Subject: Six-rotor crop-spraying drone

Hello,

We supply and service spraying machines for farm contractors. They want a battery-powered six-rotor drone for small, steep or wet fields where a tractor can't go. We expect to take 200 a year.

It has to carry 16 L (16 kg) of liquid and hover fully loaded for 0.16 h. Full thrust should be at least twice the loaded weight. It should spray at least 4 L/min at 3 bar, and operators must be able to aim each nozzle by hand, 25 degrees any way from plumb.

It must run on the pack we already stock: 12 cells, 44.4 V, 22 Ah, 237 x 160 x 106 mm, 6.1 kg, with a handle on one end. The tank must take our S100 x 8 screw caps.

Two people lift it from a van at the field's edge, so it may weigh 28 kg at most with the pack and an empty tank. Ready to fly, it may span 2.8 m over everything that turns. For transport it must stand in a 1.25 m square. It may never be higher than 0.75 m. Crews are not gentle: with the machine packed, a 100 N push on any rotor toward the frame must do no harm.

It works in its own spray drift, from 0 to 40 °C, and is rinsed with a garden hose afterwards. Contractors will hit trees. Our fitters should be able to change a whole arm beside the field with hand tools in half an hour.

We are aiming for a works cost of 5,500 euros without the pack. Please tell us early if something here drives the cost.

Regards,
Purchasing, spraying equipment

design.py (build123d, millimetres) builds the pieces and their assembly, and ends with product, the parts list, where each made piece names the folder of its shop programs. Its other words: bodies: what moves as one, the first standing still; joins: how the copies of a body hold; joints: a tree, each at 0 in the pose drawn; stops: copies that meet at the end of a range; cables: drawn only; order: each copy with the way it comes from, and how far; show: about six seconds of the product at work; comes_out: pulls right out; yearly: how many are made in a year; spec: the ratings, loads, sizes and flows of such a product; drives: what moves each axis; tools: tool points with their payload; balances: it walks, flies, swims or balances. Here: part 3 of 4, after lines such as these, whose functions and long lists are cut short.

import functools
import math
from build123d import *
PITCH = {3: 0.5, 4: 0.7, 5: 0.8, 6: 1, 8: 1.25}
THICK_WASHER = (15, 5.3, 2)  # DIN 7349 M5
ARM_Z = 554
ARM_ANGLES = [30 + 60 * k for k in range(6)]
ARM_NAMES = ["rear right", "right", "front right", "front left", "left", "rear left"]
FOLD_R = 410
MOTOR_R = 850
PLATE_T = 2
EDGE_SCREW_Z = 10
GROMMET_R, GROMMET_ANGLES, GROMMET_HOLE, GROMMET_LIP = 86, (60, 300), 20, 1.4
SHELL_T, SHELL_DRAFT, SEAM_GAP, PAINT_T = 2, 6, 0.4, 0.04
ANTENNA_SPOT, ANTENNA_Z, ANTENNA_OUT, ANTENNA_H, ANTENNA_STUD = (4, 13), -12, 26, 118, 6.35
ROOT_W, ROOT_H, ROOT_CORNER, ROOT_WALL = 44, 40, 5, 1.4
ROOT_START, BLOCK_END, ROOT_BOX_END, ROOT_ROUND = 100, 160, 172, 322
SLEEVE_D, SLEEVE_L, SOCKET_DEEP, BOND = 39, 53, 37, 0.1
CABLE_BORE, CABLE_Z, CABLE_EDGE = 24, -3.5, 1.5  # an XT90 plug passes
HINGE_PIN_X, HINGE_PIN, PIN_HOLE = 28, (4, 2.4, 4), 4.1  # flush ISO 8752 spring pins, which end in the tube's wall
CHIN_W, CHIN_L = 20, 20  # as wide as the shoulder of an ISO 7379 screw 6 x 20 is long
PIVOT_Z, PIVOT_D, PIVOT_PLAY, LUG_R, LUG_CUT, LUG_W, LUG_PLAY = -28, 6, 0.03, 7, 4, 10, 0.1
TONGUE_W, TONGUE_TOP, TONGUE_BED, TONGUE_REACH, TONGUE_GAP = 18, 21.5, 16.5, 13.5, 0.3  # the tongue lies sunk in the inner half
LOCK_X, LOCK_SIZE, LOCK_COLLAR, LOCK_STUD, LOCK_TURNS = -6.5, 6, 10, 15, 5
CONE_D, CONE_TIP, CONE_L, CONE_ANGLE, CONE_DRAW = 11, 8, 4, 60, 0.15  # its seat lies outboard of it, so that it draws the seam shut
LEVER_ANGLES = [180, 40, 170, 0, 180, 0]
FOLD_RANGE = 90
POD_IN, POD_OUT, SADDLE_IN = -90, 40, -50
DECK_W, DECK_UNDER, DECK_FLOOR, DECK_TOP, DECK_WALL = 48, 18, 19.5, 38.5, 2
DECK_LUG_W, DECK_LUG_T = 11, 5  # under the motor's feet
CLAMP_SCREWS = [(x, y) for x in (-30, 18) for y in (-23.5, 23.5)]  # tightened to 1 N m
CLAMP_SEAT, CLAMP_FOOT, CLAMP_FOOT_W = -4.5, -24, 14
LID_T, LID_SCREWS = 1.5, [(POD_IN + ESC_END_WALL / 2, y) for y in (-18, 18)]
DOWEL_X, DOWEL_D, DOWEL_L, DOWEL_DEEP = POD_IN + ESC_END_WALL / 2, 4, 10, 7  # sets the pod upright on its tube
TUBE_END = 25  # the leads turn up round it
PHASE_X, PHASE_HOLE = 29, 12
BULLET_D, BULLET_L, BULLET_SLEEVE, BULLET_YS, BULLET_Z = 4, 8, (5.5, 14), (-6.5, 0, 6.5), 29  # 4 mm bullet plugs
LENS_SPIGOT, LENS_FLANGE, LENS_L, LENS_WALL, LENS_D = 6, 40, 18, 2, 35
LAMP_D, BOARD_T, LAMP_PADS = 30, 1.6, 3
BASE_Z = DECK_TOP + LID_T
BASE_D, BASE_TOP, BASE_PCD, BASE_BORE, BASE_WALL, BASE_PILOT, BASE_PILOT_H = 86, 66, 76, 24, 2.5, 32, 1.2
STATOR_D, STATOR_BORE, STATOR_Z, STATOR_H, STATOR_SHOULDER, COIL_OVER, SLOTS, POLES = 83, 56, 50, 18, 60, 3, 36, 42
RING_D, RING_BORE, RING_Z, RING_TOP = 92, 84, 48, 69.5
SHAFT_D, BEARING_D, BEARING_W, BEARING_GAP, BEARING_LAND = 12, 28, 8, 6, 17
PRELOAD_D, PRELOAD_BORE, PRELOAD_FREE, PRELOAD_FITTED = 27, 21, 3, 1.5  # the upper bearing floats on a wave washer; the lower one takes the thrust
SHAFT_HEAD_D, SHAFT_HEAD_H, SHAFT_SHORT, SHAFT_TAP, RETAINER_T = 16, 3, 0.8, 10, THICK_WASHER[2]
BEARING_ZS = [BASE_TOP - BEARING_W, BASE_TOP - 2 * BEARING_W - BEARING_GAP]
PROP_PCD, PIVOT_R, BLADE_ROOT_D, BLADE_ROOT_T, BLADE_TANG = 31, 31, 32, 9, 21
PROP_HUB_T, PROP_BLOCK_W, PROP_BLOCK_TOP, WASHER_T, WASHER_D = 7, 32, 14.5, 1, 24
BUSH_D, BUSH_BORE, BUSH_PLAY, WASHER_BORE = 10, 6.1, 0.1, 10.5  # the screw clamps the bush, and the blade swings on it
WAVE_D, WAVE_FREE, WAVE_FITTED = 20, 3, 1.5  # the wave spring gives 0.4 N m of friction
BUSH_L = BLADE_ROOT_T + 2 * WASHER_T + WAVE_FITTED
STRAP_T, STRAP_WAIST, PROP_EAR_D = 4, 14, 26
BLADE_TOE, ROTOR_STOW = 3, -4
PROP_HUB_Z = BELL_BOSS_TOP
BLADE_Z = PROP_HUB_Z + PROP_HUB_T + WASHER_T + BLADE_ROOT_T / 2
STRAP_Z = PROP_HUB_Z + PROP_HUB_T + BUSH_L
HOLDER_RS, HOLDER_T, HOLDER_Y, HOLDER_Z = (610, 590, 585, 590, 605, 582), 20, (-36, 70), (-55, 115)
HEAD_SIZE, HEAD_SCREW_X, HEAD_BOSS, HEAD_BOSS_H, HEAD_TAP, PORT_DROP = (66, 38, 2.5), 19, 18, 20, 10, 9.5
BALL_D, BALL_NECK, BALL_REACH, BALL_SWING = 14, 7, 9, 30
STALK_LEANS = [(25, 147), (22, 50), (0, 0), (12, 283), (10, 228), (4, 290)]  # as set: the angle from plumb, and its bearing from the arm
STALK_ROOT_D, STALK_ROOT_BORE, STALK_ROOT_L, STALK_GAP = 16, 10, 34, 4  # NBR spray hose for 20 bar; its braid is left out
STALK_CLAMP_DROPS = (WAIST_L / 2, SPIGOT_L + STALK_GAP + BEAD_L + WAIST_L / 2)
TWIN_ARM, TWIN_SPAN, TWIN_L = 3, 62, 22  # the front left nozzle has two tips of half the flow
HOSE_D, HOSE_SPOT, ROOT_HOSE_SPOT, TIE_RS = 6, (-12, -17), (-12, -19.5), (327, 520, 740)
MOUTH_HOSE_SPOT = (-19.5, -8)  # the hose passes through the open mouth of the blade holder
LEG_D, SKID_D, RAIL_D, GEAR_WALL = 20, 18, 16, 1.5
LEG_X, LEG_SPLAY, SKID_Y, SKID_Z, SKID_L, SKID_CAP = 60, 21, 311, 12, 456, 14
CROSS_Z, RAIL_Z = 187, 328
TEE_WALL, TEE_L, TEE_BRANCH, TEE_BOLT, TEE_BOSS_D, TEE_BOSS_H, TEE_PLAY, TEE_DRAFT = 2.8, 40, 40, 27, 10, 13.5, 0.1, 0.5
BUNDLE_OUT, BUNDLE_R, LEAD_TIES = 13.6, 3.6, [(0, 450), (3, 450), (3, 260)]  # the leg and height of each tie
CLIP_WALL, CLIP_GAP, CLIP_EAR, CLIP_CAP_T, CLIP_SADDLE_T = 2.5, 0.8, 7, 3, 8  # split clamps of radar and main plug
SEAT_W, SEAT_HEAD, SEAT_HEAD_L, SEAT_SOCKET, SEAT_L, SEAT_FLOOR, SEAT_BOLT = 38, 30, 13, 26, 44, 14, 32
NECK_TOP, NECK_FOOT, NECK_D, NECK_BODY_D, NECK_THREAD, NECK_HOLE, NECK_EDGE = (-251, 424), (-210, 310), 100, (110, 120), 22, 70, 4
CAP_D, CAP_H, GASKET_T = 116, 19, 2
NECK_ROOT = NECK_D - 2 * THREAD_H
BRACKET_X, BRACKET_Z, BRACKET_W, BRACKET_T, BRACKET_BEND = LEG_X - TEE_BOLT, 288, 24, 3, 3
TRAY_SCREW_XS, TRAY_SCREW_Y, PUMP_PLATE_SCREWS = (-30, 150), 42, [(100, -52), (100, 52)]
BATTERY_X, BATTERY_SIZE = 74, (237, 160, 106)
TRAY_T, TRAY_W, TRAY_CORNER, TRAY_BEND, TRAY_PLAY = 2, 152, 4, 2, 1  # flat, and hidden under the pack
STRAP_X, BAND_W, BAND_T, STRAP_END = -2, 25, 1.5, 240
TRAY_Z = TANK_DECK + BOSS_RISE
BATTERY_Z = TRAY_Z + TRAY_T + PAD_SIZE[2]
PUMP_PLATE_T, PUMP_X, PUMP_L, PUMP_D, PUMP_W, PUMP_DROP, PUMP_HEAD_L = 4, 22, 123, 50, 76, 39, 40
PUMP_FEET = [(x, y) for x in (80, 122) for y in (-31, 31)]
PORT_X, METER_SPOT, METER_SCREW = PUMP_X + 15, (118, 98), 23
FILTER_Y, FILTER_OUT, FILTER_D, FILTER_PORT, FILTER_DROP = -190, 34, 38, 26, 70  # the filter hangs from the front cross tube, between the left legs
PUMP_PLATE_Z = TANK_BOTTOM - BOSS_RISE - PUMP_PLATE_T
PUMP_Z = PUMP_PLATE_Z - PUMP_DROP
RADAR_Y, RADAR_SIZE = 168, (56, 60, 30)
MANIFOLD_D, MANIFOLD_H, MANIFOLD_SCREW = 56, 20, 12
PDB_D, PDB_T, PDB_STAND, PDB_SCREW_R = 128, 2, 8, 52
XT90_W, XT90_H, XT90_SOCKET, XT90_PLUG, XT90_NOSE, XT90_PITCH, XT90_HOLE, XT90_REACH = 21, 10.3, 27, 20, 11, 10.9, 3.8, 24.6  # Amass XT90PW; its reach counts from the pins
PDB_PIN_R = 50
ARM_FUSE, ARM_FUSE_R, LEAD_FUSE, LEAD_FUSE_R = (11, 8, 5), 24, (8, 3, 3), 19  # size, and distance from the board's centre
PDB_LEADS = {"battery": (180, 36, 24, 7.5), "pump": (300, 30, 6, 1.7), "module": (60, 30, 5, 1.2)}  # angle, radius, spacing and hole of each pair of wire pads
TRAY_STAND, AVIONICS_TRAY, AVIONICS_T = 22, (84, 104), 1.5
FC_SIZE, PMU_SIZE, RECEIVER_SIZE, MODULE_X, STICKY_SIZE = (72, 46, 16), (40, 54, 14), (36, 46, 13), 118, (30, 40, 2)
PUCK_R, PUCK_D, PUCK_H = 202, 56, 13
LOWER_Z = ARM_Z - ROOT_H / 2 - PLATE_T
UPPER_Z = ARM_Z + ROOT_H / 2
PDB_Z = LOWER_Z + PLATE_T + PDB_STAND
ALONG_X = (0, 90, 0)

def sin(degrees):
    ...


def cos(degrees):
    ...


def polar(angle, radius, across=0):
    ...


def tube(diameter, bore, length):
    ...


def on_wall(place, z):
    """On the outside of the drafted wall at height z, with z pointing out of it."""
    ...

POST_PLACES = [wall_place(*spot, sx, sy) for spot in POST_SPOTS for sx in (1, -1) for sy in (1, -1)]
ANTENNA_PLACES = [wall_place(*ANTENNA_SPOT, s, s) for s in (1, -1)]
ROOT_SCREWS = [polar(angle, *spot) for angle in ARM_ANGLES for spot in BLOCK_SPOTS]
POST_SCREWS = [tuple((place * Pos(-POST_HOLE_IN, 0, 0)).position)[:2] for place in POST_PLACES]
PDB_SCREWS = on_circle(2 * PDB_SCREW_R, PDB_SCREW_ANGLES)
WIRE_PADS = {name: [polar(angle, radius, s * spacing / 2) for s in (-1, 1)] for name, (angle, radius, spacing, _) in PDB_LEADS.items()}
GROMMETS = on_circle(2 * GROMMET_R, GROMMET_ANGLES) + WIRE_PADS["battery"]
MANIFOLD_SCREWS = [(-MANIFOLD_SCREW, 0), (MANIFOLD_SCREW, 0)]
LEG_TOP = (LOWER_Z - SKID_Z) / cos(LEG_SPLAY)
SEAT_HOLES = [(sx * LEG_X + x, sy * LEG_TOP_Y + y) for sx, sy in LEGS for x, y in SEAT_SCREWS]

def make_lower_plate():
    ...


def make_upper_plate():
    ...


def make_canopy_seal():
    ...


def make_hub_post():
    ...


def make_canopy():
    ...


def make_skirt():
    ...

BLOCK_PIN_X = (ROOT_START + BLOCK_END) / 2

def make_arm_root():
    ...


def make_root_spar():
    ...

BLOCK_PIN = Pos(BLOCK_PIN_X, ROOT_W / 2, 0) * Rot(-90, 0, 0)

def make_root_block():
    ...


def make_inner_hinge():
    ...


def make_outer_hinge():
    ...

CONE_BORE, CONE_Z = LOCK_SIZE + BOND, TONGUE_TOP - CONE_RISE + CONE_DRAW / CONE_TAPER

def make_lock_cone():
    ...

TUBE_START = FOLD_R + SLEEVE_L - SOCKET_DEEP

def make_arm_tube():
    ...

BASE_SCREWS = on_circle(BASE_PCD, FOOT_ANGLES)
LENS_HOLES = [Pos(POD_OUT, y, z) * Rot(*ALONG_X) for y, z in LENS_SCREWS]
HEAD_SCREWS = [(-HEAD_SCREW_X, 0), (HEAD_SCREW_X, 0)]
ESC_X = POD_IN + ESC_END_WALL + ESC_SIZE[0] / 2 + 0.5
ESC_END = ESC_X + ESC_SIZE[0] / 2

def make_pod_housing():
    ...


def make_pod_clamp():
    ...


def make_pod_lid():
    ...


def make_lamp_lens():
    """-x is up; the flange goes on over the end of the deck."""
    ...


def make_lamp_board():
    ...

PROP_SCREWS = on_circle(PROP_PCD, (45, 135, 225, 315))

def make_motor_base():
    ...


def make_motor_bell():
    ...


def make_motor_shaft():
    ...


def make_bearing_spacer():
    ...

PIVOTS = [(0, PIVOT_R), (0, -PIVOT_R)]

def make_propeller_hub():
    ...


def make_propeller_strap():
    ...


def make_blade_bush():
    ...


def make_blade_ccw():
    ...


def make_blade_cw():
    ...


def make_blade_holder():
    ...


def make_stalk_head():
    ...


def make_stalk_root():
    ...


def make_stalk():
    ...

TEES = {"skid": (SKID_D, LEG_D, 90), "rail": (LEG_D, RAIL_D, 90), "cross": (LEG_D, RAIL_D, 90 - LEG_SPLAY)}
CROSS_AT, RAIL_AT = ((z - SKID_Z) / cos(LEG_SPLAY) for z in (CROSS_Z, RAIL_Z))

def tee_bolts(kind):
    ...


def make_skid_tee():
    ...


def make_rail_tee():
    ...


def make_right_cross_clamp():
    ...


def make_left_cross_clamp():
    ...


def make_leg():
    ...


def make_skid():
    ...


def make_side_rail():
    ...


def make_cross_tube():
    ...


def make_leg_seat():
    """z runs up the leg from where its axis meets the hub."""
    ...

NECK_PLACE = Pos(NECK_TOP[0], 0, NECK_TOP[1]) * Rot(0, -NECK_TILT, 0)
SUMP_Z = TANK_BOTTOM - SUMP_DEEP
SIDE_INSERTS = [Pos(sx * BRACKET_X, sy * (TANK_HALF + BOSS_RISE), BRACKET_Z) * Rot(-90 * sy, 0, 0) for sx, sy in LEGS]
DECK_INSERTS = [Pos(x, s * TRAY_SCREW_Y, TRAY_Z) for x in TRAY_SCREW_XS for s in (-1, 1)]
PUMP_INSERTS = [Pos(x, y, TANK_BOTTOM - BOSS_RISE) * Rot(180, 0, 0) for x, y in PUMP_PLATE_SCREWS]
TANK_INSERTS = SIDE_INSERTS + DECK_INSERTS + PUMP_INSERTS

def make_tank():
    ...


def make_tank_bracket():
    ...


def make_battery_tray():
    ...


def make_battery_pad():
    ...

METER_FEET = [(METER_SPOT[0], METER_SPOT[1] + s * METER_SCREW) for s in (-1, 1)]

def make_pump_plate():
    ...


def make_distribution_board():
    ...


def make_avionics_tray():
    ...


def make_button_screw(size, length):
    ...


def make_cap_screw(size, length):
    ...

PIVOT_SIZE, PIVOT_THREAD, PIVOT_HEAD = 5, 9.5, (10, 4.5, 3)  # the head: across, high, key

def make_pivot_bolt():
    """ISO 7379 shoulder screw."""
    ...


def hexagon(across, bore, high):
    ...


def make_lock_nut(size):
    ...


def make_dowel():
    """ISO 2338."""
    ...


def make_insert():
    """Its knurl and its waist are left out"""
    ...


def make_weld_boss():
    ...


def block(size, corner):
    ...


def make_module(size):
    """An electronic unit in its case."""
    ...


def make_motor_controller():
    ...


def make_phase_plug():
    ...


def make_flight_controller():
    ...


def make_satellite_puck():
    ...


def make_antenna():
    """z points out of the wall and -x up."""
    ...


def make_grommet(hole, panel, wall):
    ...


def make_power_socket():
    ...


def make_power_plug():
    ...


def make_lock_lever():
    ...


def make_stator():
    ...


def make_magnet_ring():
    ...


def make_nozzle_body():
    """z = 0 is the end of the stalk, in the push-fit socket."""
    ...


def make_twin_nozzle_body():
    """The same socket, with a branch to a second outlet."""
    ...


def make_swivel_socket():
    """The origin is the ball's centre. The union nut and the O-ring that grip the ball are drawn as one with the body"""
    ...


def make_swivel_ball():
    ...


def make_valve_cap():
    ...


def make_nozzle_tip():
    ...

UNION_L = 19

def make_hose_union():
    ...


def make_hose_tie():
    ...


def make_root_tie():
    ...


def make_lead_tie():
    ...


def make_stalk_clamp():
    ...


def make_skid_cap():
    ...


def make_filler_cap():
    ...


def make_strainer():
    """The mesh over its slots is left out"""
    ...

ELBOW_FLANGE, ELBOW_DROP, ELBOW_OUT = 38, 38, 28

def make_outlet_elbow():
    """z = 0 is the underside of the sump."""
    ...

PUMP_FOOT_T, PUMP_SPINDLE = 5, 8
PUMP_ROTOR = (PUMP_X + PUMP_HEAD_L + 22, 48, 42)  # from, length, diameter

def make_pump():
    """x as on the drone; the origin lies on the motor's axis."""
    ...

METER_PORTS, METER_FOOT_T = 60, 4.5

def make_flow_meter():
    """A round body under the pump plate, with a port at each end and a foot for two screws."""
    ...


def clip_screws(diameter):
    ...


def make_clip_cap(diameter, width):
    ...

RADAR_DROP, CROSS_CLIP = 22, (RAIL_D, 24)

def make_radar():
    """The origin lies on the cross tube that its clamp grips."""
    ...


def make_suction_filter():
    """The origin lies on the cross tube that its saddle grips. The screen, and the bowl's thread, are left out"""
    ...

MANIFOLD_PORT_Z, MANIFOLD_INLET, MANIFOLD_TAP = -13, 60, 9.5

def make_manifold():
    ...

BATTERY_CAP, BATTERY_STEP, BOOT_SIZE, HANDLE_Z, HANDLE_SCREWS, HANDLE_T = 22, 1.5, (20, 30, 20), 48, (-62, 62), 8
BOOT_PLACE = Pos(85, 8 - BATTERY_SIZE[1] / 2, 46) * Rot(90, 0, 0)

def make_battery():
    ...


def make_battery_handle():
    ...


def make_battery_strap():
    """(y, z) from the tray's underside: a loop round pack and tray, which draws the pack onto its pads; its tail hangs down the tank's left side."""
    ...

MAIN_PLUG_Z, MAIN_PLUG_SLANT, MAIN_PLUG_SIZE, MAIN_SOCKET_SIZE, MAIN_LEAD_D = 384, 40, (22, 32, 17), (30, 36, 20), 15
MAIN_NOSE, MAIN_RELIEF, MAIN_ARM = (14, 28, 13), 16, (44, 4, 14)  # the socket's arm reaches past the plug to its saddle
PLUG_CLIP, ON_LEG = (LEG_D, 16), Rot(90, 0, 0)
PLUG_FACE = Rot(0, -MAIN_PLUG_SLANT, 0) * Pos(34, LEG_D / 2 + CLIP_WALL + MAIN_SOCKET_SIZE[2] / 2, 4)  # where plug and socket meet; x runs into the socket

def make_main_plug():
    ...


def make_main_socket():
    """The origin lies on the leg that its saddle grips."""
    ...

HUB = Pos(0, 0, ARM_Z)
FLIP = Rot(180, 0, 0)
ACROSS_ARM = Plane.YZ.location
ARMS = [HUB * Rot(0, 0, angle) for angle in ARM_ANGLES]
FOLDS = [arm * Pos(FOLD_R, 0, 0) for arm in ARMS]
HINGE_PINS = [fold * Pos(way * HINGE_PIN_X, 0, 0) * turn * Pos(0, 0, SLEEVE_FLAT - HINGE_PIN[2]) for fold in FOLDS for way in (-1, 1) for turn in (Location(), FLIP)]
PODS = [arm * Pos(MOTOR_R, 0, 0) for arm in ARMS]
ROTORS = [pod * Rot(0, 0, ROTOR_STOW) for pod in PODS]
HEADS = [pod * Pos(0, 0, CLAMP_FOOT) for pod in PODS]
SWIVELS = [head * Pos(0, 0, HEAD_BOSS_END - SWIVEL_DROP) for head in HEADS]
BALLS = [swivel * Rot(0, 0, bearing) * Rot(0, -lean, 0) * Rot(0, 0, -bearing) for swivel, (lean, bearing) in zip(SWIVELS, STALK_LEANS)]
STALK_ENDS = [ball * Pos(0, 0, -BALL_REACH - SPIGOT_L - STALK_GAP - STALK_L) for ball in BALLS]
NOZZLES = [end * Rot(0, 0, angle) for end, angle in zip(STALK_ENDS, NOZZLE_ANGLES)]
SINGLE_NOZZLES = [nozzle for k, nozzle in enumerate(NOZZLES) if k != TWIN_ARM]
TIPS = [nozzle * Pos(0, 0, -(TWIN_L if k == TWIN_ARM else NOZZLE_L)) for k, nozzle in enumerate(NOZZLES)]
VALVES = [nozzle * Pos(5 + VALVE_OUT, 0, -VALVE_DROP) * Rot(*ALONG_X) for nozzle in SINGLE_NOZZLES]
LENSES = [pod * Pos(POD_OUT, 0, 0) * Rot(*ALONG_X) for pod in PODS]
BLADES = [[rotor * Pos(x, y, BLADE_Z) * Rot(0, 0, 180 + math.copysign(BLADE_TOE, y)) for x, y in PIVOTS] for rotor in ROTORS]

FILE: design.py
SOCKETS = [Pos(0, 0, PDB_Z + PDB_T) * Rot(0, 0, angle) * Pos(PDB_PIN_R + XT90_REACH, 0, 0) for angle in ARM_ANGLES]
ARM_FUSES = [Pos(0, 0, PDB_Z + PDB_T) * Rot(0, 0, angle) * Pos(ARM_FUSE_R, 0, 0) for angle in ARM_ANGLES]
PUMP_FUSE, MODULE_FUSE = [Pos(0, 0, PDB_Z + PDB_T) * Rot(0, 0, PDB_LEADS[name][0]) * Pos(LEAD_FUSE_R, 0, 0) for name in ("pump", "module")]
PLUG_Z = PDB_Z + PDB_T + XT90_H / 2 - ARM_Z
AVIONICS_Z = PDB_Z + PDB_T + TRAY_STAND
STICKIES = [Pos(0, 0, AVIONICS_Z + AVIONICS_T), Pos(-MODULE_X, 0, UPPER_Z + PLATE_T), Pos(MODULE_X, 0, UPPER_Z + PLATE_T), ARMS[1] * Pos(PUCK_R, 0, ROOT_H / 2 - 0.8)]
MODULES = [pad * Pos(0, 0, STICKY_SIZE[2]) for pad in STICKIES]
ANTENNAS = [HUB * on_wall(place, ANTENNA_Z) for place in ANTENNA_PLACES]

SIDES = [Rot(0, 0, turn) * Pos(0, SKID_Y, SKID_Z) * Rot(LEG_SPLAY, 0, 0) for turn in (180, 0)]  # left, right: y points outward, z up the legs
LEG_PLACES = [(side * Pos(s * LEG_X, 0, 0), s) for side in SIDES for s in (-1, 1)]
TEE_PLACES = {
    "skid": [leg * Rot(-90, 0, 180) for leg, s in LEG_PLACES],
    "rail": [leg * Plane((0, 0, RAIL_AT), x_dir=(0, 0, -s), z_dir=(0, 1, 0)).location for leg, s in LEG_PLACES],
    "cross": [leg * Plane((0, 0, CROSS_AT), x_dir=(0, 0, 1), z_dir=(1, 0, 0)).location for leg, s in LEG_PLACES],
}
# Bolts through the landing gear, seven a leg: the head's place and the grip
GEAR_BOLTS = []
for k, (leg, s) in enumerate(LEG_PLACES):
    for kind in TEES:
        for branch, spot in enumerate(tee_bolts(kind)):
            turn = FLIP if kind == "cross" and s < 0 else Location()
            GEAR_BOLTS.append((TEE_PLACES[kind][k] * Pos(*spot) * turn * Pos(0, 0, TEE_BOSS_H), 2 * TEE_BOSS_H + BRACKET_T * (kind == "rail" and branch)))
    GEAR_BOLTS.append((leg * Pos(0, 0, LEG_TOP - SEAT_BOLT) * Rot(0, 90 * s, 0) * Pos(0, 0, SEAT_SOCKET / 2), SEAT_SOCKET))
BRACKET_BOLT = 3  # of a leg's seven
BRACKETS = [Rot(0, 0, turn) * Pos(s * BRACKET_X, 0, 0) for turn in (180, 0) for s in (-1, 1)]
WASHER_SEATS = [place * Pos(0, 0, grip) for places, grip in ((SIDE_INSERTS, BRACKET_T), (DECK_INSERTS, TRAY_T), (PUMP_INSERTS, PUMP_PLATE_T)) for place in places]
SCREW_SEATS = [place * Pos(0, 0, THICK_WASHER[2]) for place in WASHER_SEATS]
BATTERY = Pos(BATTERY_X, 0, BATTERY_Z)
BOOT = BATTERY * BOOT_PLACE
MAIN_SOCKET = LEG_PLACES[0][0] * Pos(0, 0, (MAIN_PLUG_Z - SKID_Z) / cos(LEG_SPLAY))
MAIN_PLUG = MAIN_SOCKET * PLUG_FACE
RADAR = Pos(LEG_X, RADAR_Y, CROSS_Z)
FILTER = Pos(-LEG_X, FILTER_Y, CROSS_Z)
METER = Pos(*METER_SPOT, PUMP_Z)
CLIP_SCREWS = [place * Pos(x, y, CLIP_GAP / 2 + CLIP_CAP_T) for place, diameter in ((MAIN_SOCKET * ON_LEG, LEG_D), (RADAR, RAIL_D), (FILTER, RAIL_D)) for x, y in clip_screws(diameter)]

if __name__ == "__main__":
    m3x8, m3x10, m3x20, m4x6, m4x8, m4x10, m4x35, m4x40 = (make_button_screw(*size) for size in ((3, 8), (3, 10), (3, 20), (4, 6), (4, 8), (4, 10), (4, 35), (4, 40)))
    m5x10, m5x12, m6x25, thick_washer = make_button_screw(5, 10), make_button_screw(5, 12), make_button_screw(6, 25), tube(*THICK_WASHER)
    prop_screw, clamp_screw, base_screw, pivot_bolt, m4_nut, hinge_pin = make_cap_screw(3, 20), make_cap_screw(4, 20), make_cap_screw(4, 12), make_pivot_bolt(), make_lock_nut(4), tube(*HINGE_PIN)
    post, root, spar, root_block, grommet, antenna = make_hub_post(), make_arm_root(), make_root_spar(), make_root_block(), make_grommet(GROMMET_HOLE, PLATE_T, 2), make_antenna()
    antenna_nut, board_spacer, tray_standoff, sticky = hexagon(8, ANTENNA_STUD, 2), tube(6, 3.2, PDB_STAND), hexagon(5.5, 3, TRAY_STAND), block(STICKY_SIZE, 2)
    socket, plug, inner_hinge, outer_hinge, lever, cone, arm_tube = make_power_socket(), make_power_plug(), make_inner_hinge(), make_outer_hinge(), make_lock_lever(), make_lock_cone(), make_arm_tube()
    housing, clamp, lid, controller, lens, lamp = make_pod_housing(), make_pod_clamp(), make_pod_lid(), make_motor_controller(), make_lamp_lens(), make_lamp_board()
    dowel, phase_plug, phase_grommet, preload_washer = make_dowel(), make_phase_plug(), make_grommet(PHASE_HOLE, LID_T, 1.5), tube(PRELOAD_D, PRELOAD_BORE, PRELOAD_FITTED)
    base, stator, magnets, bell, shaft, spacer = make_motor_base(), make_stator(), make_magnet_ring(), make_motor_bell(), make_motor_shaft(), make_bearing_spacer()
    outer_ring, inner_ring = tube(BEARING_D, BEARING_LAND + 0.6, BEARING_W), tube(BEARING_LAND, SHAFT_D, BEARING_W)
    prop_hub, prop_strap, washer, blade_ccw, blade_cw, holder = make_propeller_hub(), make_propeller_strap(), tube(WASHER_D, WASHER_BORE, WASHER_T), make_blade_ccw(), make_blade_cw(), make_blade_holder()
    head, union, stalk_root, stalk, nozzle, valve, tip, tie = make_stalk_head(), make_hose_union(), make_stalk_root(), make_stalk(), make_nozzle_body(), make_valve_cap(), make_nozzle_tip(), make_hose_tie()
    seat, leg_tube, skid, rail, cross_tube, skid_cap = make_leg_seat(), make_leg(), make_skid(), make_side_rail(), make_cross_tube(), make_skid_cap()
    skid_tee, rail_tee, right_clamp, left_clamp = make_skid_tee(), make_rail_tee(), make_right_cross_clamp(), make_left_cross_clamp()
    bush, wave_spring, stalk_clamp, lead_tie = make_blade_bush(), tube(WAVE_D, WASHER_BORE, WAVE_FITTED), make_stalk_clamp(), make_lead_tie()
    bracket, insert, weld_boss, pad, saddle_cap = make_tank_bracket(), make_insert(), make_weld_boss(), make_battery_pad(), make_clip_cap(*CROSS_CLIP)
    root_tie, swivel_socket, swivel_ball, pivot_nut, arm_fuse = make_root_tie(), make_swivel_socket(), make_swivel_ball(), make_lock_nut(PIVOT_SIZE), block(ARM_FUSE, 0.5)
    assembly = Compound(children=[
        Pos(0, 0, LOWER_Z) * make_lower_plate(),  # Lower plate-1
        Pos(0, 0, UPPER_Z) * make_upper_plate(),  # Upper plate-1
        Pos(0, 0, UPPER_Z) * make_canopy_seal(),  # Canopy seal-1
        HUB * make_canopy(),  # Canopy-1
        HUB * make_skirt(),  # Skirt-1
        *[HUB * place * Rot(90, 0, 0) * post for place in POST_PLACES],  # Hub post
        *[HUB * on_wall(place, EDGE_SCREW_Z) * Pos(0, 0, PAINT_T) * m3x8 for place in POST_PLACES],  # Canopy screw
        *[HUB * on_wall(place, -EDGE_SCREW_Z) * Pos(0, 0, PAINT_T) * m3x8 for place in POST_PLACES],  # Skirt screw
        *[arm * root for arm in ARMS],  # Arm root
        *[arm * spar for arm in ARMS],  # Root spar
        *[arm * root_block for arm in ARMS],  # Root block
        *[arm * BLOCK_PIN * m4x6 for arm in ARMS],  # Block screw

        *[Pos(x, y, LOWER_Z) * FLIP * m4x8 for x, y in ROOT_SCREWS + POST_SCREWS],  # Lower plate screw
        *[Pos(x, y, UPPER_Z + PLATE_T) * m4x8 for x, y in ROOT_SCREWS + POST_SCREWS],  # Upper plate screw
        *[Pos(x, y, LOWER_Z) * grommet for x, y in GROMMETS],  # Grommet
        *[place * Pos(0, 0, PAINT_T) * antenna for place in ANTENNAS],  # Antenna
        *[place * Pos(0, 0, -SHELL_T) * FLIP * antenna_nut for place in ANTENNAS],  # Antenna nut
        Pos(0, 0, LOWER_Z) * make_manifold(),  # Manifold-1
        *[Pos(x, y, LOWER_Z + PLATE_T) * m4x10 for x, y in MANIFOLD_SCREWS],  # Manifold screw
        *[Pos(x, y, LOWER_Z) * FLIP * m3x20 for x, y in PDB_SCREWS],  # Board screw
        *[Pos(x, y, LOWER_Z + PLATE_T) * board_spacer for x, y in PDB_SCREWS],  # Board spacer
        Pos(0, 0, PDB_Z) * make_distribution_board(),  # Distribution board-1
        *[place * socket for place in SOCKETS],  # Power socket
        *[place * plug for place in SOCKETS],  # Power plug
        *[place * arm_fuse for place in ARM_FUSES],  # Arm fuse
        PUMP_FUSE * block(LEAD_FUSE, 0.5),  # Pump fuse-1
        MODULE_FUSE * block(LEAD_FUSE, 0.5),  # Module fuse-1
        *[Pos(x, y, PDB_Z + PDB_T) * tray_standoff for x, y in PDB_SCREWS],  # Tray standoff
        Pos(0, 0, AVIONICS_Z) * make_avionics_tray(),  # Avionics tray-1
        *[Pos(x, y, AVIONICS_Z + AVIONICS_T) * m3x8 for x, y in PDB_SCREWS],  # Avionics screw
        *[place * sticky for place in STICKIES],  # Adhesive pad
        MODULES[0] * make_flight_controller(),  # Flight controller-1
        MODULES[1] * make_module(PMU_SIZE),  # Power module-1
        MODULES[2] * make_module(RECEIVER_SIZE),  # Receiver-1
        MODULES[3] * make_satellite_puck(),  # Satellite puck-1
        *[fold * inner_hinge for fold in FOLDS],  # Inner hinge
        *[fold * outer_hinge for fold in FOLDS],  # Outer hinge
        *[place * hinge_pin for place in HINGE_PINS],  # Tube pin
        *[fold * Pos(0, -CHIN_W / 2, PIVOT_Z) * Rot(90, 0, 0) * pivot_bolt for fold in FOLDS],  # Pivot bolt
        *[fold * Pos(0, CHIN_W / 2, PIVOT_Z) * Rot(-90, 0, 0) * pivot_nut for fold in FOLDS],  # Pivot nut
        *[fold * Pos(LOCK_X, 0, CONE_Z + CONE_L) * Rot(0, 0, angle) * lever for fold, angle in zip(FOLDS, LEVER_ANGLES)],  # Lock lever
        *[fold * Pos(LOCK_X, 0, CONE_Z) * cone for fold in FOLDS],  # Lock cone
        *[arm * Pos(TUBE_START, 0, 0) * arm_tube for arm in ARMS],  # Arm tube
        *[arm * Pos(r, 0, 0) * ACROSS_ARM * tie for arm in ARMS for r in TIE_RS[1:]],  # Hose tie
        *[arm * Pos(TIE_RS[0], 0, 0) * ACROSS_ARM * root_tie for arm in ARMS],  # Root tie
        *[pod * housing for pod in PODS],  # Pod housing
        *[pod * clamp for pod in PODS],  # Pod clamp
        *[pod * Pos(DOWEL_X, 0, DECK_UNDER + DOWEL_DEEP - DOWEL_L) * dowel for pod in PODS],  # Pod dowel
        *[pod * Pos(x, y, CLAMP_SEAT) * FLIP * clamp_screw for pod in PODS for x, y in CLAMP_SCREWS],  # Clamp screw
        *[pod * Pos(ESC_X, 0, DECK_FLOOR) * controller for pod in PODS],  # Motor controller
        *[pod * Pos(ESC_END, y, BULLET_Z) * Rot(*ALONG_X) * phase_plug for pod in PODS for y in BULLET_YS],  # Phase plug
        *[pod * Pos(0, 0, DECK_TOP) * lid for pod in PODS],  # Pod lid
        *[pod * Pos(PHASE_X, 0, DECK_TOP) * phase_grommet for pod in PODS],  # Phase grommet
        *[pod * Pos(x, y, BASE_Z) * m3x8 for pod in PODS for x, y in LID_SCREWS],  # Lid screw
        *[LENSES[k] * lens for k in (0, 5)],  # Red lens
        *[LENSES[k] * lens for k in (1, 4)],  # Blue lens
        *[LENSES[k] * lens for k in (2, 3)],  # Green lens
        *[pod * place * Pos(0, 0, LENS_WALL) * m3x8 for pod in PODS for place in LENS_HOLES],  # Lens screw
        *[place * Pos(0, 0, -BOARD_T) * lamp for place in LENSES],  # Lamp board
        *[pod * base for pod in PODS],  # Motor base
        *[pod * Pos(x, y, DECK_TOP - DECK_LUG_T) * FLIP * base_screw for pod in PODS for x, y in BASE_SCREWS],  # Base screw
        *[pod * Pos(0, 0, STATOR_Z) * stator for pod in PODS],  # Stator
        *[pod * Pos(0, 0, z) * outer_ring for pod in PODS for z in BEARING_ZS],  # Bearing outer ring
        *[pod * Pos(0, 0, z) * inner_ring for pod in PODS for z in BEARING_ZS],  # Bearing inner ring
        *[pod * Pos(0, 0, BEARING_ZS[0] - PRELOAD_FITTED) * preload_washer for pod in PODS],  # Preload washer
        *[pod * Pos(0, 0, z + BEARING_W) * spacer for pod in PODS for z in BEARING_ZS],  # Bearing spacer
        *[rotor * Pos(0, 0, RING_Z) * magnets for rotor in ROTORS],  # Magnet ring
        *[rotor * bell for rotor in ROTORS],  # Motor bell
        *[rotor * shaft for rotor in ROTORS],  # Motor shaft
        *[rotor * Pos(0, 0, BEARING_ZS[1] - RETAINER_T) * thick_washer for rotor in ROTORS],  # Shaft retainer
        *[rotor * Pos(0, 0, BEARING_ZS[1] - RETAINER_T) * FLIP * m5x10 for rotor in ROTORS],  # Retainer screw
        *[rotor * Pos(0, 0, PROP_HUB_Z) * prop_hub for rotor in ROTORS],  # Propeller hub
        *[rotor * Pos(x, y, PROP_HUB_Z + PROP_BLOCK_TOP) * prop_screw for rotor in ROTORS for x, y in PROP_SCREWS],  # Propeller screw
        *[rotor * Pos(x, y, STRAP_Z - BUSH_L) * bush for rotor in ROTORS for x, y in PIVOTS],  # Blade bush
        *[rotor * Pos(x, y, z) * washer for rotor in ROTORS for z in (STRAP_Z - BUSH_L, BLADE_Z + BLADE_ROOT_T / 2) for x, y in PIVOTS],  # Friction washer
        *[rotor * Pos(x, y, STRAP_Z - WAVE_FITTED) * wave_spring for rotor in ROTORS for x, y in PIVOTS],  # Wave spring
        *[place * blade_ccw for pair in BLADES[0::2] for place in pair],  # Blade CCW
        *[place * blade_cw for pair in BLADES[1::2] for place in pair],  # Blade CW
        *[rotor * Pos(0, 0, STRAP_Z) * prop_strap for rotor in ROTORS],  # Propeller strap
        *[rotor * Pos(x, y, STRAP_Z + STRAP_T) * m6x25 for rotor in ROTORS for x, y in PIVOTS],  # Blade screw
        *[arm * Pos(r, 0, 0) * ACROSS_ARM * holder for arm, r in zip(ARMS, HOLDER_RS)],  # Blade holder
        *[place * head for place in HEADS],  # Stalk head
        *[place * Pos(x, y, -HEAD_SIZE[2]) * FLIP * m3x8 for place in HEADS for x, y in HEAD_SCREWS],  # Stalk screw
        *[place * Pos(-HEAD_BOSS / 2, 0, -PORT_DROP) * Rot(0, -90, 0) * union for place in HEADS],  # Hose union
        *[place * swivel_socket for place in SWIVELS],  # Swivel socket
        *[place * swivel_ball for place in BALLS],  # Swivel ball
        *[place * Pos(0, 0, -BALL_REACH - STALK_ROOT_L) * stalk_root for place in BALLS],  # Stalk root
        *[place * stalk for place in STALK_ENDS],  # Stalk
        *[place * Pos(0, 0, -BALL_REACH - drop) * stalk_clamp for place in BALLS for drop in STALK_CLAMP_DROPS],  # Stalk clamp
        *[place * nozzle for place in SINGLE_NOZZLES],  # Nozzle body
        *[place * valve for place in VALVES],  # Valve cap
        *[place * tip for k, place in enumerate(TIPS) if k != TWIN_ARM],  # Nozzle tip
        NOZZLES[TWIN_ARM] * make_twin_nozzle_body(),  # Twin nozzle body-1
        *[TIPS[TWIN_ARM] * Pos(x, 0, 0) * tip for x in (0, TWIN_SPAN)],  # Twin nozzle tip
        *[leg * Pos(0, 0, LEG_TOP) * seat for leg, s in LEG_PLACES],  # Leg seat
        *[Pos(x, y, LOWER_Z + PLATE_T) * m4x8 for x, y in SEAT_HOLES],  # Seat screw
        *[leg * leg_tube for leg, s in LEG_PLACES],  # Leg
        *[side * Rot(*ALONG_X) * skid for side in SIDES],  # Skid
        *[side * Rot(0, 90 * s, 0) * Pos(0, 0, SKID_L / 2) * skid_cap for side in SIDES for s in (-1, 1)],  # Skid cap
        *[side * Pos(0, 0, RAIL_AT) * Rot(*ALONG_X) * rail for side in SIDES],  # Side rail
        *[Pos(s * LEG_X, 0, CROSS_Z) * Rot(90, 0, 0) * cross_tube for s in (-1, 1)],  # Cross tube
        *[place * skid_tee for place in TEE_PLACES["skid"]],  # Skid tee
        *[place * rail_tee for place in TEE_PLACES["rail"]],  # Rail tee
        *[place * right_clamp for place in TEE_PLACES["cross"]],  # Right cross clamp
        *[place * left_clamp for place in TEE_PLACES["cross"]],  # Left cross clamp
        *[place * m4x35 for i, (place, grip) in enumerate(GEAR_BOLTS) if i % 7 != BRACKET_BOLT],  # Gear bolt
        *[place * m4x40 for place, grip in GEAR_BOLTS[BRACKET_BOLT::7]],  # Bracket bolt
        *[place * Pos(0, 0, -grip) * FLIP * m4_nut for place, grip in GEAR_BOLTS],  # Gear nut
        *[place * bracket for place in BRACKETS],  # Tank bracket
        make_tank(),  # Tank-1
        *[place * weld_boss for place in TANK_INSERTS],  # Weld boss
        *[place * insert for place in TANK_INSERTS],  # Tank insert
        *[place * thick_washer for place in WASHER_SEATS],  # Tank washer
        *[place * m5x12 for place in SCREW_SEATS[:4]],  # Tank screw
        NECK_PLACE * make_strainer(),  # Strainer-1
        NECK_PLACE * tube(NECK_ROOT - 2 * NECK_EDGE, NECK_HOLE + 7, GASKET_T),  # Cap gasket-1
        NECK_PLACE * make_filler_cap(),  # Filler cap-1
        Pos(0, 0, SUMP_Z) * make_outlet_elbow(),  # Outlet elbow-1
        Pos(0, 0, PUMP_PLATE_Z) * make_pump_plate(),  # Pump plate-1
        *[place * m5x12 for place in SCREW_SEATS[8:]],  # Pump plate screw
        Pos(0, 0, PUMP_Z) * make_pump(),  # Pump-1
        Pos(PUMP_ROTOR[0], 0, PUMP_Z) * Rot(*ALONG_X) * tube(PUMP_ROTOR[2], PUMP_SPINDLE, PUMP_ROTOR[1]),  # Pump rotor-1
        *[Pos(x, y, PUMP_Z + PUMP_DROP - PUMP_FOOT_T) * FLIP * m4x10 for x, y in PUMP_FEET],  # Pump screw
        METER * make_flow_meter(),  # Flow meter-1
        *[Pos(x, y, PUMP_Z + PUMP_DROP - METER_FOOT_T) * FLIP * m3x8 for x, y in METER_FEET],  # Meter screw
        FILTER * make_suction_filter(),  # Suction filter-1
        FILTER * saddle_cap,  # Filter cap-1
        RADAR * make_radar(),  # Height radar-1
        RADAR * saddle_cap,  # Radar cap-1
        Pos(0, 0, TRAY_Z) * make_battery_tray(),  # Battery tray-1
        *[place * m5x10 for place in SCREW_SEATS[4:8]],  # Tray screw
        *[Pos(x, 0, TRAY_Z + TRAY_T) * pad for x in TRAY_SCREW_XS],  # Battery pad
        BATTERY * make_battery(),  # Battery-1
        BATTERY * Pos(BATTERY_SIZE[0] / 2, 0, HANDLE_Z) * make_battery_handle(),  # Battery handle-1
        *[BATTERY * Pos(BATTERY_SIZE[0] / 2 + HANDLE_T, y, HANDLE_Z) * Rot(*ALONG_X) * make_button_screw(4, 14) for y in HANDLE_SCREWS],  # Handle screw
        BOOT * block(BOOT_SIZE, 5),  # Battery lead boot-1
        Pos(STRAP_X, 0, TRAY_Z) * ACROSS_ARM * make_battery_strap(),  # Battery strap-1
        MAIN_SOCKET * make_main_socket(),  # Main socket-1
        MAIN_PLUG * make_main_plug(),  # Main plug-1
        MAIN_SOCKET * ON_LEG * make_clip_cap(*PLUG_CLIP),  # Plug cap-1
        *[place * m3x10 for place in CLIP_SCREWS],  # Cap screw
        *[LEG_PLACES[leg][0] * Pos(0, 0, (z - SKID_Z) / cos(LEG_SPLAY)) * lead_tie for leg, z in LEAD_TIES],  # Lead tie
    ])

# ---------------------------------------------------------------- the product

ALUMINIUM, STRONG_ALUMINIUM, NYLON, STAINLESS = "aluminium 6061-T6", "aluminium 7075-T6", "PA6-GF30", "stainless steel 303"
BLACK, SILVER, DARK = "#25272b anodised", "#e8e9ec anodised", "#2c2c2e blackened stainless"
BLUE, ROOT_GREY, BLADE_GREY = "#2f9fe8 paint", "#3b3f46 plastic", "#727a88 plastic"
BATTERY_NAME, PUMP_NAME = "smart lithium battery 12S 44.4 V 22 Ah 20C, cased, with fuse, protection circuit and thermistor", "diaphragm pump with brushless motor 48 V 150 W, 5 L/min at 0.35 MPa, bypass valve at 0.5 MPa, IP67, 12 mm push-fit ports"
MOTOR_NAME, NOZZLE_NAME = "frameless outrunner motor 8318, 120 rpm/V, 36 slots, 42 poles, 3 kW peak", "flat fan spray nozzle 110-02, 0.8 L/min at 0.3 MPa, with 50 mesh tip strainer and anti-drip valve, 12 mm push-fit"
TWIN_NAME = "twin flat fan spray nozzle 2 x 110-01, 0.8 L/min at 0.3 MPa, with 50 mesh check-valve strainers, 12 mm push-fit"
SWIVEL_NAME = "adjustable ball swivel for spray nozzles, M8 to 10 mm hose, 30 degrees each way, friction brake 1 N m by union nut and FKM O-ring"
BOSS_NAME = "spin-weld boss for HDPE tanks, 16 mm, with blind brass insert M5"
CAP_NAME = "vented tank cap for buttress thread S100 x 8, with EPDM gasket"


def made(folder, material, finish, **more):
    return {"folder": folder, "material": material, "finish": finish, **more}


def bought(name, material, finish, grams, *threads, **more):
    return {"bought": name, "material": material, "finish": finish, "grams": grams, **({"threads": list(threads)} if threads else {}), **more}


def fastener(size, finish="stainless steel"):
    """Stainless A2, set with threadlocker where it has no lock nut or patch."""
    return {"bought": f"{size} stainless", "material": "stainless steel 304", "finish": finish}


def patch_screw(size):
    """On ABS and PC, which liquid threadlocker cracks: put in dry, only nipped up, and held by its patch."""
    return {**fastener(size), "bought": f"{size} stainless, nylon patch"}


def thread(male, size, pitch, start, end):
    return {"male": male, "d": size, "pitch": pitch, "from": list(start), "to": list(end)}


def at(place, x=0, y=0, z=0):
    return [round(v, 3) for v in (place * Pos(x, y, z)).position]


def clip_threads(diameter, place=Location()):
    return [thread(False, 3, PITCH[3], at(place, x, y, -CLIP_GAP / 2), at(place, x, y, -CLIP_GAP / 2 - CLIP_SADDLE_T)) for x, y in clip_screws(diameter)]


def way(place, x=0, y=0, z=0):
    return [round(v, 5) for v in ((place * Pos(x, y, z)).position - place.position).normalized()]


def copies(name, k, each=1, which=None):
    """The copies of a piece on arm, leg or side k."""
    return [f"{name}-{k * each + i + 1}" for i in (range(each) if which is None else which)]


def copy(name, k):
    return f"{name}-{k + 1}"


def blades(k):
    return copies("Blade CW" if k % 2 else "Blade CCW", k // 2, 2)


def lens_of(k):
    return ("Red lens-1", "Blue lens-1", "Green lens-1", "Green lens-2", "Blue lens-2", "Red lens-2")[k]


def nozzle_of(k):
    """The body first."""
    if k == TWIN_ARM:
        return ["Twin nozzle body-1", *copies("Twin nozzle tip", 0, 2)]
    return [copy(piece, k - (k > TWIN_ARM)) for piece in ("Nozzle body", "Valve cap", "Nozzle tip")]


def arm_bodies(k):
    name = ARM_NAMES[k]
    single = ("Outer hinge", "Arm tube", "Pod housing", "Pod clamp", "Pod dowel", "Motor controller", "Pod lid", "Phase grommet", "Lamp board", "Motor base", "Preload washer", "Stator",
              "Stalk head", "Hose union", "Swivel socket")
    several = (("Tube pin", 4, (2, 3)), ("Hose tie", 2), ("Clamp screw", 4), ("Phase plug", 3), ("Lid screw", 2), ("Lens screw", 2), ("Base screw", 4), ("Bearing outer ring", 2),
               ("Stalk screw", 2))
    turning = (("Magnet ring", 1), ("Motor bell", 1), ("Motor shaft", 1), ("Shaft retainer", 1), ("Retainer screw", 1), ("Bearing inner ring", 2), ("Bearing spacer", 2),
               ("Propeller hub", 1), ("Propeller screw", 4), ("Blade bush", 2), ("Friction washer", 4), ("Wave spring", 2), ("Propeller strap", 1), ("Blade screw", 2))
    return {
        f"{name} lever": [copy("Lock lever", k), copy("Lock cone", k)],
        f"{name} arm": [*(copy(piece, k) for piece in single), *(c for piece, *count in several for c in copies(piece, k, *count)), lens_of(k)],
        f"{name} stalk": [*(copy(piece, k) for piece in ("Swivel ball", "Stalk root", "Stalk")), *copies("Stalk clamp", k, 2), *nozzle_of(k)],
        f"{name} rotor": [c for piece, each in turning for c in copies(piece, k, each)],
        **{f"{name} blade {i + 1}": [blades(k)[i]] for i in range(2)},
        f"{name} holder": copies("Blade holder", k),
    }


def arm_joins(k):
    """Glue is epoxy on arms and motors, retaining compound on dowel, cone and lower bearing, heat-conducting silicone under the controller, and plain silicone on the lamp board.
    Lid and lens lie on flange sealant that doesn't set. Swivel and hose union go into the stalk head with thread sealant."""
    pairs = [("Root block", "Root spar", "glue"), ("Arm root", "Root spar", "glue"), ("Arm root", "Root block", "glue"), ("Inner hinge", "Root spar", "glue"), ("Outer hinge", "Arm tube", "glue"),
             ("Lock cone", "Lock lever", "glue"), ("Pod housing", "Arm tube", "clamp"), ("Pod clamp", "Arm tube", "clamp"), ("Pod dowel", "Pod housing", "glue"), ("Motor controller", "Pod housing", "glue"),
             ("Phase grommet", "Pod lid", "snap"), ("Stator", "Motor base", "glue"), ("Magnet ring", "Motor bell", "glue"), ("Motor shaft", "Motor bell", "press"), ("Stalk root", "Swivel ball", "press"),
             ("Stalk", "Stalk root", "press"), ("Root tie", "Arm root", "tie")]
    return [
        *([copy(a, k), copy(b, k), how] for a, b, how in pairs),
        [copies("Bearing outer ring", k, 2)[1], copy("Motor base", k), "press"],
        *([tie, copy("Arm tube", k), "tie"] for tie in copies("Hose tie", k, 2)),
        *([pin, copy("Outer hinge" if i // 2 else "Inner hinge", k), "press"] for i, pin in enumerate(copies("Tube pin", k, 4))),
        [copy("Lamp board", k), lens_of(k), "glue"], [copy("Power socket", k), "Distribution board-1", "solder"],
        *([clamp, copy("Stalk root", k), "crimp"] for clamp in copies("Stalk clamp", k, 2)),
        [nozzle_of(k)[0], copy("Stalk", k), "press"],  # a push-fit collet with its O-ring
        [copy("Power plug", k), copy("Power socket", k), "press"],  # plugged in, and held by its spring contacts
        *([plug, copy("Motor controller", k), "press"] for plug in copies("Phase plug", k, 3)),  # likewise
    ]


def arm_joints(k):
    name, fold, (lean, bearing) = ARM_NAMES[k], FOLDS[k], STALK_LEANS[k]
    aside = round(math.degrees(math.acos(cos(BALL_SWING) / cos(lean))), 1)
    return [
        {"name": f"{name} lock", "type": "screw", "on": "frame", "moves": f"{name} lever", "at": at(fold, LOCK_X, 0, TONGUE_TOP), "axis": [0, 0, 1], "pitch": PITCH[LOCK_SIZE], "range": [0, 360 * 12], "comes_out": True},
        {"name": f"{name} fold", "type": "hinge", "on": "frame", "moves": f"{name} arm", "at": at(fold, z=PIVOT_Z), "axis": way(fold, y=1), "range": [0, FOLD_RANGE],
         "after": {f"{name} lock": 360 * LOCK_TURNS, f"{name} swivel.turn": lean}, "holds_by": [copy("Lock cone", k), copy("Outer hinge", k)]},
        {"name": f"{name} swivel", "type": "ball", "on": f"{name} arm", "moves": f"{name} stalk", "at": at(BALLS[k]), "axis": way(SWIVELS[k] * Rot(0, 0, bearing), y=1),
         "range": {"turn": [lean - BALL_SWING, lean + BALL_SWING], "tilt": [-aside, aside], "lean": [-aside, aside]}, "holds_by": [copy("Swivel socket", k), copy("Swivel ball", k)]},
        # The holder's foam springs open over tube and blades as it is pulled off
        {"name": f"{name} holder", "type": "slide", "on": f"{name} arm", "moves": f"{name} holder", "at": at(ARMS[k], HOLDER_RS[k]), "axis": way(fold, y=1), "range": [0, 130], "loose": True},
        {"name": f"{name} rotor", "type": "hinge", "on": f"{name} arm", "moves": f"{name} rotor", "at": at(PODS[k], z=BASE_TOP), "axis": [0, 0, -1 if k % 2 else 1]},
        *({"name": f"{name} blade {i + 1}", "type": "hinge", "on": f"{name} rotor", "moves": f"{name} blade {i + 1}", "at": at(BLADES[k][i]), "axis": [0, 0, 1 if i else -1], "range": [0, 180 + 2 * BLADE_TOE],
           "holds_by": [copies("Friction washer", k, 4)[i], blades(k)[i]]} for i in range(2)),
    ]


def lead(diameter, finish, *stops, place=Location(), body="frame"):
    """Each stop is a point and a direction in the place's coordinates, and its body if that differs."""
    return {"d": diameter, "finish": finish, "through": [[stop[2] if len(stop) > 2 else body, at(place, *stop[0]), way(place, *stop[1])] for stop in stops]}


RED_WIRE, BLACK_WIRE, HOSE, SUCTION_HOSE = "#d0343a rubber", "black rubber", "#d8cfa0 plastic", "#55565a plastic"
SLACK_R, SLACK_PITCH = 11, 90
FOLD_HOSE_SPOT = (-18, -20)  # the hose bends past the pivot bolt's head and keeps its length
PAIR_D, TWIST_PITCH, TWIST_TURNS = 5, 40, 5
OUT, IN, UP, DOWN, LEFT, RIGHT = (1, 0, 0), (-1, 0, 0), (0, 0, 1), (0, 0, -1), (0, -1, 0), (0, 1, 0)


def arm_cables(k):
    arm, place, angle = f"{ARM_NAMES[k]} arm", ARMS[k], ARM_ANGLES[k]
    plug_end = PDB_PIN_R + XT90_REACH + XT90_PLUG
    controller_side = min(FC_SIZE[0] / 2 / max(abs(cos(angle)), 0.01), FC_SIZE[1] / 2 / abs(sin(angle)))

    def through_fold(y, z):
        return [((FOLD_R - SLEEVE_L, y, z), OUT), ((FOLD_R - 12, y, z), OUT), ((FOLD_R + 12, y, z), OUT, arm), ((FOLD_R + SLEEVE_L, y, z), OUT, arm)]

    def helix(start, radius, pitch, turns, phase, *body):
        spots = [(start + pitch * quarter / 4, phase + 90 * quarter) for quarter in range(4 * turns + 1)]
        return [((x, *polar(turn, radius)), (pitch, *polar(turn + 90, math.tau * radius)), *body) for x, turn in spots]

    def slack(phase):
        """Three loose turns in the tube give the 45 mm that the fold draws out."""
        return helix(FOLD_R + SLEEVE_L + 35, SLACK_R, SLACK_PITCH, 3, phase, arm)

    def in_pod(*stops):
        return [((MOTOR_R + x, y, z), toward, arm) for (x, y, z), toward in stops]

    bed, turn_x = DECK_FLOOR + 4, TUBE_END + 4
    wires = [lead(PAIR_D, finish, ((plug_end, s * XT90_PITCH / 2, PLUG_Z), OUT), *helix(BLOCK_PIN_X, PAIR_D / 2, TWIST_PITCH, TWIST_TURNS, 90 - 90 * s), *through_fold(s * PAIR_D / 2, CABLE_Z),
                  *slack(-90 + 18 * s), *in_pod(((10, 5 * s, -5), OUT), ((turn_x, 6 * s, 11), UP), ((18, 10 * s, bed), (-1, 0.3 * s, 0)), ((ESC_END, 13 * s, bed), IN)), place=place)
             for s, finish in ((-1, RED_WIRE), (1, BLACK_WIRE))]  # minus is on the XT90's keyed side
    signal = lead(2.5, "grey rubber", ((controller_side, 0, 19), OUT), ((ROOT_START, 0, 9), OUT), ((ROOT_ROUND, 0, 7), OUT), *through_fold(0, CABLE_Z + 4), *slack(-140),
                  *in_pod(((10, -1.5, 0), OUT), ((turn_x, -1.5, 12), UP), ((18, -2, bed), IN), ((ESC_END, -2, bed), IN)), place=place)
    phases = [lead(4, BLACK_WIRE, ((ESC_END + BULLET_SLEEVE[1], y, BULLET_Z), OUT), ((PHASE_X + x, 0.32 * y, BASE_Z), UP), ((STATOR_D / 2 - 6 + x, y, STATOR_Z - COIL_OVER), (0.5, 0, 1)), place=PODS[k], body=arm)
              for x, y in zip((1.2, -2.3, 1.2), BULLET_YS)]
    lamp = lead(2, BLACK_WIRE, ((ESC_END, 2, bed), OUT), ((22, 2, bed), OUT), ((turn_x + 2, 1.5, 11), DOWN), ((POD_OUT - BOARD_T, 0, 0), OUT), place=PODS[k], body=arm)
    hose_z = LOWER_Z + MANIFOLD_PORT_Z - ARM_Z
    hose = lead(HOSE_D, HOSE, ((MANIFOLD_D / 2, 0, hose_z), OUT), ((200, -6, hose_z), OUT), ((TIE_RS[0], *ROOT_HOSE_SPOT), OUT), ((FOLD_R - 30, *FOLD_HOSE_SPOT), OUT), ((FOLD_R + 30, *FOLD_HOSE_SPOT), OUT, arm),
                ((TIE_RS[1], *HOSE_SPOT), OUT, arm), *[((HOLDER_RS[k] + s * HOLDER_T, *MOUTH_HOSE_SPOT), OUT, arm) for s in (-1, 1)], ((TIE_RS[2], *HOSE_SPOT), OUT, arm),
                ((MOTOR_R - HEAD_BOSS / 2 - UNION_L, 0, CLAMP_FOOT - PORT_DROP), OUT, arm), place=place)
    return [*wires, signal, *phases, lamp, hose]

def from_board(pads, s, side):
    """From a wire pad of the distribution board, past a standoff and down through a grommet."""
    angle, radius, spacing, _ = PDB_LEADS[pads]
    place, z = Rot(0, 0, angle), PDB_Z + PDB_T
    stops = [((radius, s * spacing / 2, z), (0.6, 0, 1)), ((PDB_SCREW_R + 4, 2.2 * s * side, z + 14), OUT), ((GROMMET_R, s * side, LOWER_Z), DOWN)]
    return [(at(place, *point), way(place, *toward)) for point, toward in stops]


def down_leg(side, x, *heights, off=BUNDLE_OUT):
    """Along the outside of a rear leg."""
    place = SIDES[side]
    return [(at(place, x * (2 * side - 1), off, (z - SKID_Z) / cos(LEG_SPLAY)), way(place, z=-1)) for z in heights]


def hub_cables():
    port, strainer = METER_PORTS / 2, FILTER * Pos(FILTER_OUT, 0, -FILTER_PORT)
    fc_z, module_z = at(MODULES[0], z=FC_SIZE[2] / 2)[2], at(MODULES[1], z=7)[2]
    high, low = LEAD_TIES[0][1], LEAD_TIES[-1][1]
    right_leg = lambda s: [*down_leg(1, LEG_X + 1.6 * s, high), *down_leg(1, LEG_X + 1.6 * s, RAIL_Z, off=21), *down_leg(1, LEG_X + 1.6 * s, low)]
    to_pump = lambda x, s: [((x - 20, -118, 506), (0, -1, -0.15)), *down_leg(0, LEG_X + 1.6 * s, high, off=BUNDLE_OUT + (-1 if s else 1.6)), *down_leg(0, x + 10, 395, off=34),
                            *down_leg(0, x + 12, 300, off=26), ((x + 34, -222, 244), (0.2, 0.4, -1)), ((x + 46, -146, 186), (0.2, 1, -0.5)), ((x + 54, -PUMP_D / 2, PUMP_Z), RIGHT)]
    from_controller = lambda angle, side: [(at(Rot(0, 0, angle), 27, side, fc_z), way(Rot(0, 0, angle), 1)), (at(Rot(0, 0, angle), GROMMET_R - 4, side, fc_z - 24), DOWN), (at(Rot(0, 0, angle), GROMMET_R - 4, side, LOWER_Z), DOWN)]
    return [
        lead(MAIN_LEAD_D, BLACK_WIRE, (at(BOOT, z=BOOT_SIZE[2]), (-0.1, -1, -0.2)), ((144, -162, 396), (-0.5, -0.7, -0.5)), ((102, -192, 376), (-1, -0.15, 0)), (at(MAIN_PLUG, -MAIN_PLUG_SIZE[0] - MAIN_RELIEF), way(MAIN_PLUG, 1))),
        *(lead(9, BLACK_WIRE, ((x, y, PDB_Z), DOWN), ((x, y, LOWER_Z), DOWN), ((x - 14 - 6 * s, y - 28, 506), LEFT), ((x + 6 - 6 * s, -112, 498), (0.3, -1, -0.45)), (at(MAIN_PLUG, MAIN_SOCKET_SIZE[0], 0, 8 * s), way(MAIN_PLUG, -1)))
          for s, (x, y) in zip((1, -1), WIRE_PADS["battery"])),
        *(lead(3, finish, *from_board("pump", s, 2.5), *to_pump(48 + 2 * s, s)) for s, finish in ((-1, RED_WIRE), (1, BLACK_WIRE))),
        lead(2.5, BLACK_WIRE, *from_controller(300, 0), *to_pump(44, 0)),
        lead(3, BLACK_WIRE, *from_controller(60, 2), ((32, 118, 503), (0, 1, -0.15)), *right_leg(-1), ((30, 262, 180), (-0.1, -0.4, -1)), ((LEG_X - 12, RADAR_Y + RADAR_SIZE[1] / 2, CROSS_Z - RADAR_DROP - 14), LEFT)),
        lead(2.5, BLACK_WIRE, *from_controller(60, -2), ((34, 118, 506), (0, 1, -0.15)), *right_leg(1), ((125, 200, 176), (0.4, -1, -0.1)), (at(METER, 10, 15, 16), (-0.5, -1, 0))),
        lead(2.5, BLACK_WIRE, *from_controller(60, 0), ((30, 118, 509), (0, 1, 0)), ((38, 196, 530), (0.2, 0.2, 1)), ((42, PUCK_R, 568), UP), (at(MODULES[3], 0, -PUCK_D / 2, 5), IN)),
        *(lead(2, finish, ((*pad, PDB_Z + PDB_T), UP), ((-12, 24 + 2 * s, 562), IN), ((-70, 2 * s, 568), (-0.5, 0, 1)), ((PMU_SIZE[0] / 2 - MODULE_X, 2 * s, module_z), IN))
          for s, pad, finish in zip((1, -1), WIRE_PADS["module"], (RED_WIRE, BLACK_WIRE))),
        lead(2.5, BLACK_WIRE, ((PMU_SIZE[0] / 2 - MODULE_X, 12, module_z), OUT), ((-FC_SIZE[0] / 2, 12, fc_z), OUT)),
        lead(2.5, BLACK_WIRE, ((MODULE_X - RECEIVER_SIZE[0] / 2, 0, module_z), IN), ((FC_SIZE[0] / 2, 0, fc_z), IN)),
        lead(1.8, BLACK_WIRE, ((MODULE_X - RECEIVER_SIZE[0] / 2, 14, module_z), IN), ((52, 46, 572), (-0.3, 0.6, -1)), ((60, 82, 548), (0.6, 1, -0.2)), (at(ANTENNAS[0], z=-9), way(ANTENNAS[0], z=1))),
        lead(1.8, BLACK_WIRE, ((MODULE_X - RECEIVER_SIZE[0] / 2, -14, module_z), IN), ((0, -48, 588), IN), ((-44, -58, 570), (-0.4, -0.5, -1)), ((-62, -84, 548), (-0.6, -1, -0.2)), (at(ANTENNAS[1], z=-9), way(ANTENNAS[1], z=1))),
        lead(12, SUCTION_HOSE, ((0, -ELBOW_OUT, SUMP_Z - ELBOW_DROP), LEFT), (at(strainer, y=port), LEFT)),
        lead(12, SUCTION_HOSE, (at(strainer, port), OUT), (at(strainer, port + 46, 48, -6), RIGHT), ((PORT_X, -PUMP_W / 2, PUMP_Z), RIGHT)),
        lead(12, HOSE, ((PORT_X, PUMP_W / 2, PUMP_Z), RIGHT), (at(METER, -port), OUT)),
        lead(8, HOSE, (at(METER, port), OUT), ((180, 140, 130), (0, 1, -0.1)), ((130, 222, 140), (-0.7, 0.6, 0.5)), ((90, 244, 205), (-0.1, -0.1, 1)), ((82, 208, 320), (0, -0.36, 1)),
             ((90, 160, 440), (0.1, -0.5, 1)), ((90, 84, 506), (-0.7, -1, 0.25)),
             (at(Rot(0, 0, MANIFOLD_INLET), MANIFOLD_D / 2, 0, LOWER_Z + MANIFOLD_PORT_Z), way(Rot(0, 0, MANIFOLD_INLET), -1))),
    ]


def tail_cord():
    """A shock cord from the pack's handle round the tank to the pump plate holds the pack's tail down; its hooks are left out"""
    return lead(3, "black fabric", (at(BATTERY, BATTERY_SIZE[0] / 2 + HANDLE_T, -46, HANDLE_Z - 10), (0.3, -0.2, -1)), ((207, -60, 350), (0, -0.25, -1)), ((204, -78, 288), (-0.15, -0.25, -1)),
                ((191, -94, 226), (-0.6, -0.1, -1)), ((168, -94, 206), (-1, 0, -0.45)), ((PUMP_FEET[-1][0] + 9, -60, PUMP_PLATE_Z + PUMP_PLATE_T / 2), (-1, 0.6, -0.2)))


def put(what, toward, travel):
    return {"put": [what] if isinstance(what, str) else what, "from": list(toward), "travel": travel}


def group(name, steps, toward, travel):
    return [{"group": name, "steps": steps}, put(f"@{name}", toward, travel)]


def first(name):
    return {"put": [name]}


def root_steps(k):
    out, across = way(ARMS[k], 1), way(ARMS[k], y=1)
    steps = [
        first(copy("Root spar", k)), put(copy("Root block", k), way(ARMS[k], -1), 65), put(copy("Block screw", k), across, 10), put(copy("Arm root", k), out, 245),
        put(copy("Inner hinge", k), out, 45), put(copy("Tube pin", 4 * k), UP, 10), put(copy("Tube pin", 4 * k + 1), DOWN, 10),
    ]
    return group(f"{ARM_NAMES[k]} root", steps, UP, 60)


def gear_bolt(leg, i):
    return copy("Bracket bolt", leg) if i == BRACKET_BOLT else copy("Gear bolt", 6 * leg + i - (i > BRACKET_BOLT))


def bolt_steps(leg, *which):
    return [step for i in which for place in [GEAR_BOLTS[7 * leg + i][0]] for step in (put(gear_bolt(leg, i), way(place, z=1), 42), put(copy("Gear nut", 7 * leg + i), way(place, z=-1), 14))]
